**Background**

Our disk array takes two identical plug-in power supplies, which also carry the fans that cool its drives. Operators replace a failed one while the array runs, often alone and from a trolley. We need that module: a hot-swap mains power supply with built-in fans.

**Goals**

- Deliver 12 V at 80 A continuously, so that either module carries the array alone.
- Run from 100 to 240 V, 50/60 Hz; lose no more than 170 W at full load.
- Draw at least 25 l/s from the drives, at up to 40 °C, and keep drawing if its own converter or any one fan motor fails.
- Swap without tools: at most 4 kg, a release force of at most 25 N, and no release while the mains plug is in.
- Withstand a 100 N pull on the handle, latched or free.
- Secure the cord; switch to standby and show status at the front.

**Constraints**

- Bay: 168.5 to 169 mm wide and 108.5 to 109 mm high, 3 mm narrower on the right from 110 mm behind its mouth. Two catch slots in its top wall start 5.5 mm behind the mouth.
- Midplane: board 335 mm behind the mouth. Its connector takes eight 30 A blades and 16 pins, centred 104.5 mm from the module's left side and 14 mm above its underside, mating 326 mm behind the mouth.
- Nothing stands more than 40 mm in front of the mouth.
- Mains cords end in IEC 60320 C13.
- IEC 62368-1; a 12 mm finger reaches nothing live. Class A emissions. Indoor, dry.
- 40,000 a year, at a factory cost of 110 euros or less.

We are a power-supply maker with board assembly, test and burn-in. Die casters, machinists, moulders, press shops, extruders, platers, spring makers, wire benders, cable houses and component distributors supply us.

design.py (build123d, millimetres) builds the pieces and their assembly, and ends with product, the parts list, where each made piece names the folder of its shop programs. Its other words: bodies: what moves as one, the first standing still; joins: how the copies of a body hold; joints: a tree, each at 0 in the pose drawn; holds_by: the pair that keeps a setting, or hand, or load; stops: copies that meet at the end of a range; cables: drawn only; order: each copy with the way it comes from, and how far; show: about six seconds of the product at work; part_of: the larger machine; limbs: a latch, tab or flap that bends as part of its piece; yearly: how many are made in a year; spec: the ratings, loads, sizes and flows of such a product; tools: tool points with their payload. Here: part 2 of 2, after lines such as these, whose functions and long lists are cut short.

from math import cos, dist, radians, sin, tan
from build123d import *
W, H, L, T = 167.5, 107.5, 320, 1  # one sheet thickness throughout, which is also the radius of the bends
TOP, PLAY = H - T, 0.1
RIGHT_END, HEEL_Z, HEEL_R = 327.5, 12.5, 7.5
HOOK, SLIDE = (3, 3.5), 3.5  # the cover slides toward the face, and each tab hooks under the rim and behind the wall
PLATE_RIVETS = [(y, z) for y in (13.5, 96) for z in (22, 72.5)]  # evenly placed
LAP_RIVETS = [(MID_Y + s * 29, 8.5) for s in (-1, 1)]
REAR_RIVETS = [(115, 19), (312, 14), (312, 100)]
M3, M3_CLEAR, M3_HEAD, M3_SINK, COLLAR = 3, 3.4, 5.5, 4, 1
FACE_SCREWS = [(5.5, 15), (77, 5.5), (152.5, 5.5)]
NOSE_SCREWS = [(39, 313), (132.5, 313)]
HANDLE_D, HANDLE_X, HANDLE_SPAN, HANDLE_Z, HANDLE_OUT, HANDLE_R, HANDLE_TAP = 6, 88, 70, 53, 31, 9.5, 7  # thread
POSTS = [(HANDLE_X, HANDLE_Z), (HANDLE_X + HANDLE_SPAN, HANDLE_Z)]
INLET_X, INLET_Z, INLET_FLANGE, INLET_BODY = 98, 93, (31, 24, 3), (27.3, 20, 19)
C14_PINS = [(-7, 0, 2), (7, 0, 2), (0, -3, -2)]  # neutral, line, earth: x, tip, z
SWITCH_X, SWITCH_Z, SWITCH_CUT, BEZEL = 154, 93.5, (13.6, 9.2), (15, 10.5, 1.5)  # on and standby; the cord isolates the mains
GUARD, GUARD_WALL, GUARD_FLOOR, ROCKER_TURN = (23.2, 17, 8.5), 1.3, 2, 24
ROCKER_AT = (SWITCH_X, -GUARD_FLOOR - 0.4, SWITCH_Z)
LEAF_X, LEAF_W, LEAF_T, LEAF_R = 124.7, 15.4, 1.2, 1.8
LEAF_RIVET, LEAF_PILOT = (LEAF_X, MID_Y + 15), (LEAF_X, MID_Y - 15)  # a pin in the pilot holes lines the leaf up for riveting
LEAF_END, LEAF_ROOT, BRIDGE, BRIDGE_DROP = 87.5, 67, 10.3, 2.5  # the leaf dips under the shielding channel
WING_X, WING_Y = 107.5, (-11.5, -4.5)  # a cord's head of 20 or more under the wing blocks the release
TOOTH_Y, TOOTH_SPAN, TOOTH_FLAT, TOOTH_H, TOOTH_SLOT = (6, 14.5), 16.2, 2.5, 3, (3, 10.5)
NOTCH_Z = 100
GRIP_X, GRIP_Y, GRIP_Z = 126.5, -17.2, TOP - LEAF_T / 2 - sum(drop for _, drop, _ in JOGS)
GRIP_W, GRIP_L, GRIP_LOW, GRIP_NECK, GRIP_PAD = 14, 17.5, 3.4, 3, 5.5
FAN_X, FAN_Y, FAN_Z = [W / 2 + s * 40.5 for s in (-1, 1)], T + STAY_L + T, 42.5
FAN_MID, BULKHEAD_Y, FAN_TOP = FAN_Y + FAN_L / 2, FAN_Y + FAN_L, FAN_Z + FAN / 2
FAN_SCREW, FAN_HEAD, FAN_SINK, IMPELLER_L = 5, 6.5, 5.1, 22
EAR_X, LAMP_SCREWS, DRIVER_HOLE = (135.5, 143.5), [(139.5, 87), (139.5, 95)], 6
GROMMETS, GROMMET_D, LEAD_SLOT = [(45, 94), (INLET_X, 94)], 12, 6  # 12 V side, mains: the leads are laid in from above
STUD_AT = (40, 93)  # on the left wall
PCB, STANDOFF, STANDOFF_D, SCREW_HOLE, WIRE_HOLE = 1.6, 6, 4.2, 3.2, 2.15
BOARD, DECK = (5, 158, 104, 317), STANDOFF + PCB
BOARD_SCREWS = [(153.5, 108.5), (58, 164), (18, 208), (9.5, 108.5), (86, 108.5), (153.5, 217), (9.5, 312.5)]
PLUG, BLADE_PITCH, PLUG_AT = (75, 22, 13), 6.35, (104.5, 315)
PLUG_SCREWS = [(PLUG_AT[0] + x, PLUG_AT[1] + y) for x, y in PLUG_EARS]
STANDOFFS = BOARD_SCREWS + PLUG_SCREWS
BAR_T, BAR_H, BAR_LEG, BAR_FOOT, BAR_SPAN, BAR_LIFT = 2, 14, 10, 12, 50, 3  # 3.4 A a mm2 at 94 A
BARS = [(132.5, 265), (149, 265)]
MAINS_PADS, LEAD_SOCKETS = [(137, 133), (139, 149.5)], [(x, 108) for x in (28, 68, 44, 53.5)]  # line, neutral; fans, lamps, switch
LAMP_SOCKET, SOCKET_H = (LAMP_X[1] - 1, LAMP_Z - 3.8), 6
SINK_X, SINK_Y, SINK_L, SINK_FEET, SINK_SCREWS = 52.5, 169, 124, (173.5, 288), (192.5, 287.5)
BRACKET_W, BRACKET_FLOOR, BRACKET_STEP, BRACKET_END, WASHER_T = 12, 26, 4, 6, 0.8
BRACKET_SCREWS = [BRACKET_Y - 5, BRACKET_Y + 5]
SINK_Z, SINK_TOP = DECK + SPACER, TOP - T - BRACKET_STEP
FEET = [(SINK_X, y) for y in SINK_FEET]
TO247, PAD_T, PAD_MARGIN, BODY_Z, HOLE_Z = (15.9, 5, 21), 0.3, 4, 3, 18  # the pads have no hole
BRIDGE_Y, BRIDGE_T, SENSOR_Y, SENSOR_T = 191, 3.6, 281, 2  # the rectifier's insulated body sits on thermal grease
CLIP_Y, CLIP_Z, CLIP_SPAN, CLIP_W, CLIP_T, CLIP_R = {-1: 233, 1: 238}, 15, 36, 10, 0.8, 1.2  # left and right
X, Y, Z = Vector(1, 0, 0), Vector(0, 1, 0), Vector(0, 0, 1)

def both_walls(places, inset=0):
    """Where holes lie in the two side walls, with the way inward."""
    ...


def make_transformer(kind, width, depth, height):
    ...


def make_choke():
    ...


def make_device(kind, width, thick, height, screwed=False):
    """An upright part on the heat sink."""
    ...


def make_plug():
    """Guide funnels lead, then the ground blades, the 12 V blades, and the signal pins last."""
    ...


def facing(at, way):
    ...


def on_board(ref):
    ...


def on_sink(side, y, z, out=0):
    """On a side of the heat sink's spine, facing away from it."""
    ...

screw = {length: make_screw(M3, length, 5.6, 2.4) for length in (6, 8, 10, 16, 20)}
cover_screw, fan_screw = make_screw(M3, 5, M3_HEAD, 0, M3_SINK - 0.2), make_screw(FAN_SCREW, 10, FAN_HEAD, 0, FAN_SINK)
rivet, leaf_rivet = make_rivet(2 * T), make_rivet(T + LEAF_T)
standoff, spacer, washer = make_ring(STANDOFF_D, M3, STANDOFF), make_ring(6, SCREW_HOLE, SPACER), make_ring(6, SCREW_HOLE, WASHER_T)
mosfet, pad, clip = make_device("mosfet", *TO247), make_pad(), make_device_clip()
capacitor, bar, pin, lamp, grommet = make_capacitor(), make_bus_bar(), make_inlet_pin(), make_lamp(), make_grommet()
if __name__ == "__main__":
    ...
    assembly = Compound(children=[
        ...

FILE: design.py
        *[Location((SINK_X, y, SINK_TOP + T + WASHER_T)) * screw[8] for y in BRACKET_SCREWS],  # Bracket screw
        *[Location((x, y, DECK)) * spacer for x, y in FEET],  # Spacer
        on_board("Q1") * mosfet,  # Boost transistor-1
        *[on_board(ref) * mosfet for ref in ("Q2", "Q3")],  # Power transistor
        on_board("D2") * make_device("diode", *TO247),  # Boost diode-1
        *[on_board(ref) * pad for ref in ("Q1", "Q2", "Q3", "D2")],  # Thermal pad

        on_board("D1") * make_device("bridge", 22, BRIDGE_T, 18.5, screwed=True),  # Rectifier-1
        on_board("R26") * make_device("sensor", 7, SENSOR_T, 18.5, screwed=True),  # Thermistor-1
        on_board("T1") * make_transformer("transformer", 41, 42, 44),  # Main transformer-1
        on_board("T2") * make_transformer("gate", 16, 17, 14),  # Gate transformer-1
        on_board("T3") * make_transformer("standby", 19, 18, 17),  # Standby transformer-1
        on_board("T4") * make_transformer("current", 12, 17, 12),  # Current transformer-1
        on_board("L2") * make_choke(),  # Boost choke-1
        *[on_board(ref) * capacitor for ref in ("C6", "C7")],  # Bulk capacitor
        *[Plane.YZ.shift_origin((0, y, DECK)).offset(x - BAR_T / 2).location * bar for x, y in BARS],  # Bus bar
        on_board("J4") * make_plug(),  # Output plug-1
        *[on_sink(side, y, CLIP_Z) * clip for side, y in CLIP_Y.items()],  # Device clip
        *[on_sink(side, y, CLIP_Z, CLIP_T) * screw[6] for side, y in CLIP_Y.items()],  # Clamp screw
        on_sink(1, SENSOR_Y, HOLE_Z, SENSOR_T) * screw[6],  # Clamp screw-3
        on_sink(-1, BRIDGE_Y, HOLE_Z, BRIDGE_T) * screw[10],  # Rectifier screw-1
        *[facing((x, y, STANDOFF), -Z) * screw[16] for x, y in FEET],  # Sink screw
        *[Location((x, y, DECK)) * screw[6] for x, y in BOARD_SCREWS],  # Board screw
        *[Location((x, y, DECK + PLUG[2])) * screw[20] for x, y in PLUG_SCREWS],  # Plug screw
        *[facing((x, FAN_Y + PCB, z), Y) * screw[6] for x, z in LAMP_SCREWS],  # Lamp screw
        *[facing((x, T, z), Y) * screw[6] for x, z in POSTS],  # Handle screw
        *[Location((x, y, H)) * cover_screw for x, y in FACE_SCREWS + NOSE_SCREWS + [(SINK_X, y) for y in SINK_SCREWS]],  # Cover screw
        *[facing(at, -way) * rivet for at, way in both_walls(PLATE_RIVETS + REAR_RIVETS)],  # Wall rivet
        *[facing(at, -way) * rivet for at, way in both_walls(LAP_RIVETS)],  # Lap rivet
        Location((*LEAF_RIVET, H)) * leaf_rivet,  # Latch rivet-1
    ])


def made(folder, material, finish, **more):
    return {"folder": folder, "material": material, "finish": finish, **more}


def bought(name, finish, **more):
    return {"bought": name, "finish": finish, **more}


def thread(d, pitch, start, end):
    return [{"male": True, "d": d, "pitch": pitch, "from": [0, 0, start], "to": [0, 0, end]}]


def copies(name, first, last=None, step=1):
    return [f"{name}-{i}" for i in (range(first, last + 1, step) if last else range(1, first + 1))]


def put(names, way, travel=20):
    return {"put": names if isinstance(names, list) else [names], "from": way, "travel": travel}


def lead(d, colour, *points):
    return {"d": d, "finish": f"{colour} plastic", "through": [["case", at, way] for at, way in points]}


def inlet_tab(i):
    x, y, z = C14_PINS[i]
    return (INLET_X + x, y + 30, INLET_Z + z), Y


def through_grommet(i, across, up=0):
    return [((GROMMETS[i][0] + across, BULKHEAD_Y + y, GROMMETS[i][1] + up), Y) for y in (-3, 4)]


def to_socket(i, across, up, pin=0):
    """Through the left grommet and down to a socket at the board's front edge."""
    x, y = LEAD_SOCKETS[i]
    return [*through_grommet(0, across, up), *[((x + pin, y, z), -Z) for z in (45, DECK + SOCKET_H)]]


def to_pad(i, across):
    return [*through_grommet(1, across), *[((*MAINS_PADS[i], z), -Z) for z in (45, DECK)]]


STEEL, ZINC, BLACK = "galvanised steel DX51D", "zinc steel", "black plastic"

FAN_NAME = "counter-rotating fan 80 x 56 12 V 24 W 100 CFM 400 Pa"
SWITCH_NAME, INLET_NAME = "snap-in rocker switch 10 x 15, 3 A", "IEC 60320 C14 inlet 250 V 10 A (UL 15 A)"
STRAP_NAME = "hook-and-loop cord strap 12.5 x 170 with eyelet"
BLIND_RIVET = bought("countersunk blind rivet DIN 7337 B 3.2 x 6", ZINC, set=True)
HEAVY = ["Boost choke-1", *copies("Bulk capacitor", 2)]  # bedded in silicone
PLUGGED = ["Main transformer-1", "Gate transformer-1", "Standby transformer-1", "Current transformer-1", *HEAVY, *copies("Bus bar", 2),
           "Output plug-1"]
DEVICES = ["Boost transistor-1", *copies("Power transistor", 2), "Boost diode-1", "Rectifier-1", "Thermistor-1"]
LAMPS = ["Green lamp-1", "Fault lamp-1", "Green lamp-2"]
IMPELLERS = {f"{end.lower()} {i + 1}": (f"{end} impeller-{i + 1}", x) for end in ("Outlet", "Inlet") for i, x in enumerate(FAN_X)}
LATCH_TURN = 4.5

product = {
    "name": "Hot-swap 1080 W power and cooling module",
    "yearly": 40000,
    "part_of": "disk array",
    "pieces": {
        "Housing": made("housing", STEEL, ZINC),
        "Base": made("base", STEEL, ZINC),
        "Cover": made("cover", STEEL, ZINC),
        "Fan plate": made("fan_plate", STEEL, ZINC),
        "Bulkhead": made("bulkhead", STEEL, ZINC),
        "Latch": made("latch", "stainless steel 420", "stainless steel"),
        "Grip": made("grip", "PC-ABS V0", "#f25a0a plastic"),
        "Handle": made("handle", "mild steel S235", "chrome"),
        "Top fingers": made("top_fingers", "phosphor bronze", "phosphor bronze", flexible=True),
        "Side fingers": made("side_fingers", "phosphor bronze", "phosphor bronze", flexible=True),
        "Switch guard": made("switch_guard", "PC V0", BLACK),
        "Insulator": made("insulator", "PC V0", "#e6dcb0 plastic"),
        "Cover liner": made("cover_liner", "PC V0", "#e6dcb0 plastic"),
        "Main heat sink": made("main_sink", "aluminium 6063-T6", "aluminium"),
        "Sink bracket": made("sink_bracket", STEEL, ZINC),
        "Device clip": made("device_clip", "stainless steel 420", "stainless steel", flexible=True),
        "Bus bar": made("bus_bar", "copper", "tin"),
        "Main board": made("main_board", "FR4", "green plastic"),
        "Control card": made("control_card", "FR4", "green plastic"),
        "Lamp board": made("lamp_board", "FR4", "green plastic"),
        "Switch": bought(SWITCH_NAME, BLACK, material="PA6 V0", grams=3),
        "Rocker": bought(SWITCH_NAME, BLACK, material="PA6 V0", grams=0.5),
        "Inlet": bought(INLET_NAME, BLACK, material="PA6 V0", grams=6),
        "Inlet pin": bought(INLET_NAME, "nickel", material="brass C260", grams=1.5),
        "Cord strap": bought(STRAP_NAME, "black fabric", material="fabric", grams=1),

        "Strap eyelet": bought(STRAP_NAME, "nickel", material="brass C260"),
        "Cord label": bought("printed self-adhesive label 60 x 16, '100-127 V: USE 15 A CORD'", "white plastic", material="PC V0"),
        "Green lamp": bought("LED 3 mm green 2 V 10 mA, long leads", "#3f9a55 plastic", grams=0.2),
        "Fault lamp": bought("LED 3 mm amber 2 V 10 mA, long leads", "#8c9a1c plastic", grams=0.2),
        "Fan": bought(FAN_NAME, BLACK, material="PBT-GF30 V0", grams=200),
        "Outlet impeller": bought(FAN_NAME, BLACK, material="PBT-GF30 V0", grams=55),
        "Inlet impeller": bought(FAN_NAME, BLACK, material="PBT-GF30 V0", grams=55),
        "Grommet": bought("slit cable grommet 12 x 8", "black rubber", material="rubber"),
        "Earth stud": {"bought": "STUD M4x10"},
        "Toothed washer": bought("toothed lock washer DIN 6798 M4", ZINC),
        "Earth lug": bought("ring terminal M4 for the earth lead", "tin", material="copper"),
        "Earth nut": {"bought": "ISO4032 M4"},
        "Standoff": {"bought": "STANDOFF M3x6"},
        "Card header": bought("right-angle pin header 1 x 8, 2.54", BLACK, grams=0.5),
        "Spacer": bought("steel spacer 6 x 3.2 x 6", ZINC),
        # Named losses are those at 100 V and full load
        "Boost transistor": bought("superjunction MOSFET 650 V 70 mOhm TO-247, 22 W loss", BLACK, grams=6),
        "Power transistor": bought("superjunction MOSFET 650 V 110 mOhm TO-247 with fast diode, 4 W loss", BLACK, grams=6),
        "Boost diode": bought("SiC Schottky diode TO-247-2, 7 W loss", BLACK, grams=6),
        "Thermal pad": bought("self-adhesive insulating thermal pad 24 x 27, 0.3 thick, 4 kV", "grey rubber", material="silicone"),
        "Rectifier": bought("bridge rectifier GBU 800 V 25 A, 21 W loss", BLACK, grams=4),
        "Thermistor": bought("NTC thermistor 10k in an insulated screw lug", BLACK, grams=1),
        "Main transformer": bought("resonant ferrite transformer PQ40, 16:1:1, 90 uH with 15 uH of leakage, reinforced, 14 W loss", "#e2c53a plastic", grams=190),
        "Gate transformer": bought("gate drive transformer EE16, 1:1:1 in opposite phase, reinforced", "#e2c53a plastic", grams=7),
        "Standby transformer": bought("flyback transformer EE19, 15 V and 13 V windings, reinforced", "#e2c53a plastic", grams=12),
        "Current transformer": bought("current transformer 1:100, 15 A, reinforced", "#e2c53a plastic", grams=4),
        "Boost choke": bought("toroidal choke 300 uH 14 A, 12 W loss", "copper", grams=110),
        "Bulk capacitor": bought("snap-in electrolytic capacitor 390 uF 450 V 105 C, 30 x 50", "#1c1c24 plastic", grams=50),
        "Output plug": bought("blind-mate connector, 8 power blades of 30 A and 16 signal pins", BLACK, grams=35),
        "Clamp screw": {"bought": "ISO7045 M3x6"},
        "Rectifier screw": {"bought": "ISO7045 M3x10"},
        "Sink screw": {"bought": "ISO7045 M3x16"},
        "Bracket screw": {"bought": "ISO7045 M3x8"},
        "Bracket washer": bought("toothed lock washer DIN 6798 M3", ZINC),
        "Plug screw": {"bought": "ISO7045 M3x20"},
        "Stay screw": {"bought": "ISO7045 M3x8"},
        "Board screw": {"bought": "ISO7045 M3x6"},
        "Lamp screw": {"bought": "ISO7045 M3x6"},
        "Handle screw": {"bought": "ISO7045 M3x6"},
        "Cover screw": bought("undercut countersunk screw M3x5, cross recess", ZINC, threads=thread(M3, 0.5, -0.85, -5)),
        "Fan screw": bought("countersunk self-tapping fan screw 5 x 10", ZINC, threads=thread(FAN_SCREW, -1.6, -1, -10)),
        "Wall rivet": BLIND_RIVET,
        "Lap rivet": BLIND_RIVET,
        "Latch rivet": BLIND_RIVET,
    },
    "bodies": {"case": [], "rocker": ["Rocker-1"], **{body: [copy] for body, (copy, _) in IMPELLERS.items()}},
    "joins": [
        # The switch's barbs snap behind the face, and its bezel traps the guard
        ["Grip-1", "Latch-1", "overmould"], ["Top fingers-1", "Cover-1", "snap"], ["Side fingers-1", "Housing-1", "snap"],
        ["Switch-1", "Housing-1", "snap"], ["Earth stud-1", "Housing-1", "press"], ["Standoff-10", "Fan plate-1", "press"],
        ["Cord label-1", "Housing-1", "glue"],
        ["Insulator-1", "Base-1", "glue"], ["Cover liner-1", "Cover-1", "glue"], ["Control card-1", "Card header-1", "solder"],
        *[[copy, "Main heat sink-1", "glue"] for copy in copies("Thermal pad", 4)],
        *[[copy, "Base-1", "press"] for copy in copies("Standoff", len(STANDOFFS))],
        *[[copy, "Main board-1", "solder"] for copy in PLUGGED + DEVICES + ["Card header-1"]],
        *[[copy, "Main board-1", "glue"] for copy in HEAVY],
        *[[copy, "Lamp board-1", "solder"] for copy in LAMPS],
    ],
    "joints": [
        # The rocker chooses on or standby; it holds by the over-centre spring inside the bought switch
        {"name": "power", "type": "hinge", "on": "case", "moves": "rocker", "at": ROCKER_AT, "axis": [0, 0, 1],
         "range": [0, ROCKER_TURN], "holds_by": ["Switch-1", "Rocker-1"]},
        *[{"name": body, "type": "hinge", "on": "case", "moves": body, "at": [x, FAN_MID, FAN_Z], "axis": [0, 1, 0]}
          for body, (_, x) in IMPELLERS.items()],
    ],
    "limbs": [{"name": "latch", "of": "Latch-1", "box": [[WING_X - 1, GRIP_Y - GRIP_L, NOTCH_Z - 10], [LEAF_X + LEAF_W, LEAF_ROOT, H + 2 * TOOTH_H]],
               "at": [LEAF_X, LEAF_ROOT, TOP - LEAF_T / 2], "axis": [1, 0, 0], "range": [0, LATCH_TURN], "with": ["Grip-1"]}],
    "stops": [{"joint": "latch", "at": LATCH_TURN, "between": ["latch", "Housing-1"]}],
    "cables": [
        # Line and neutral, double-insulated, and earth; the leads' push-on receptacles and plugs are left off
        lead(3, "brown", inlet_tab(1), *to_pad(0, 1.7)),
        lead(3, "blue", inlet_tab(0), *to_pad(1, -1.7)),
        lead(2.4, "#8db600", inlet_tab(2), ((60, 38, 92), -X), ((25, 16, 93), -X), ((T + 3.1, STUD_AT[0] - 13, STUD_AT[1]), Y)),
        lead(3, "black", ((FAN_X[0], FAN_MID, FAN_TOP), Z), *to_socket(0, -1.6, -1.5)),
        lead(3, "black", ((FAN_X[1], FAN_MID, FAN_TOP), Z), ((INLET_X, FAN_MID + 17, FAN_TOP + 3), -X), *to_socket(1, 1.6, -1.5)),
        *[lead(1.1, "grey", ((LAMP_SOCKET[0] + pin, FAN_Y + PCB + SOCKET_H, LAMP_SOCKET[1]), Y), ((INLET_X, FAN_MID + 8 + pin / 2, FAN_TOP + 3), -X),
               *to_socket(2, 0.6 * pin, 1, pin)) for pin in (-3, -1, 1, 3)],
        *[lead(1.1, "white", ((SWITCH_X + 3 * pin, 19, SWITCH_Z), Y), ((INLET_X, FAN_MID + 13 + pin, FAN_TOP + 3), -X),
               *to_socket(3, 0.6 * pin, 2.3, pin)) for pin in (-1, 1)],
    ],
    "spec": {
        # The watts are the output; the mains range is 100 to 240 V, and some of the air enters by the cover's vents
        "size": [W, RIGHT_END + HANDLE_OUT + HANDLE_D / 2, H + TOOTH_H], "grams": 3600, "volts": 230, "watts": 1080, "ip": 20,
        "mates": [["Inlet-1", "C14"], ["Fan-1", "fan 80"], ["Fan plate-1", "fan 80 seat"]],
        "swap": {"pull": [0, -1, 0], "grip": "Handle-1", "release": "latch", "tools": False},
        "air": {"in": [0, 1, 0], "watts": 150, "rise": 15},
        "amps": {"Bus bar-1": 94, "Bus bar-2": 94},
        "loads": [{"on": "Handle-1", "newtons": 100, "way": [0, -1, 0]}],
    },
    "order": [
        {"group": "main sink", "steps": [
            {"put": ["Main heat sink-1"]},
            put(["Thermal pad-1", "Thermal pad-4"], -X), put(["Thermal pad-2", "Thermal pad-3"], X),
            put(["Boost transistor-1", "Boost diode-1", "Rectifier-1"], -X), put([*copies("Power transistor", 2), "Thermistor-1"], X),
            put("Device clip-1", -X), put("Device clip-2", X),
            put(["Clamp screw-1", "Rectifier screw-1"], -X), put(["Clamp screw-2", "Clamp screw-3"], X),
            put("Sink bracket-1", Z), put(copies("Bracket washer", 2), Z), put(copies("Bracket screw", 2), Z)]},
        {"group": "card", "steps": [{"put": ["Control card-1"]}, put("Card header-1", X)]},
        {"group": "converter", "steps": [
            {"put": ["Main board-1"]}, put(PLUGGED, Z), put("@card", Z), put(copies("Spacer", 2), Z),
            put("@main sink", Z, H), put(copies("Sink screw", 2), -Z)]},
        {"group": "tray", "steps": [
            {"put": ["Base-1"]}, put(copies("Standoff", len(STANDOFFS)), -Z),
            {"put": ["Insulator-1"], "path": [[0, 0, 30], [0, -20, 0], [0, 0, H]]}]},
        {"group": "front plate", "steps": [{"put": ["Fan plate-1"]}, put("Standoff-10", Y)]},
        {"group": "fan box", "steps": [
            {"put": ["Bulkhead-1"]},
            *[put([f"Fan-{i}", f"Outlet impeller-{i}", f"Inlet impeller-{i}"], -Y, 40) for i in (1, 2)],
            put(copies("Fan screw", 9, 16), Y), put("@front plate", -Y, 40), put(copies("Fan screw", 8), -Y)]},
        {"group": "lamps", "steps": [{"put": ["Lamp board-1"]}, put(LAMPS, -Y)]},
        {"group": "lid", "steps": [
            {"put": ["Cover-1"]}, put("Top fingers-1", Z), put("Cover liner-1", -Z), put(["Latch-1", "Grip-1"], -Z),
            put("Latch rivet-1", Z)]},
        {"put": ["Housing-1"]}, put("Earth stud-1", -X), put("Toothed washer-1", X), put("Earth lug-1", X), put("Earth nut-1", X),
        put("Side fingers-1", X), put("Handle-1", -Y), put(copies("Handle screw", 2), Y),
        {"put": ["@fan box"], "path": [[0, 1.5, 0], [0, 0, -H]]},
        put(copies("Wall rivet", 1, 8, 2), -X), put(copies("Wall rivet", 2, 8, 2), X),
        put(["Cord strap-1", "Strap eyelet-1"], -Y), put("Stay screw-1", -Y, 30),
        {"put": ["@lamps"], "path": [[0, 15, 0], [0, 0, 30]]}, put(copies("Lamp screw", 2), Y),
        put("Switch guard-1", -Y), put(["Switch-1", "Rocker-1"], -Y, 30), put(["Inlet-1", *copies("Inlet pin", 3)], Z, 30),
        put("Cord label-1", -Y),
        put("@tray", -Z, H),
        put(copies("Wall rivet", 9, 14, 2) + copies("Lap rivet", 1, 4, 2), -X),
        put(copies("Wall rivet", 10, 14, 2) + copies("Lap rivet", 2, 4, 2), X),
        {"put": ["@converter"], "path": [[0, -7.5, 0], [0, 0, 5], [0, -14, 0], [0, 0, H]]},
        put(copies("Board screw", len(BOARD_SCREWS)) + copies("Plug screw", 2), Z, H), put(copies("Grommet", 2), Y),
        {"put": ["@lid"], "path": [[0, SLIDE, 0], [0, 0, 30]]}, put(copies("Cover screw", 7), Z),
    ],
    "show": [
        {"move": {"latch": LATCH_TURN}, "seconds": 1}, {"move": {"latch": 0}, "seconds": 0.6},
        {"move": {"power": ROCKER_TURN}, "seconds": 0.6}, {"light": True, "seconds": 0.5},
        {"move": {body: 1440 if "outlet" in body else -1440 for body in IMPELLERS}, "seconds": 3.3, "steady": True},
    ],
}
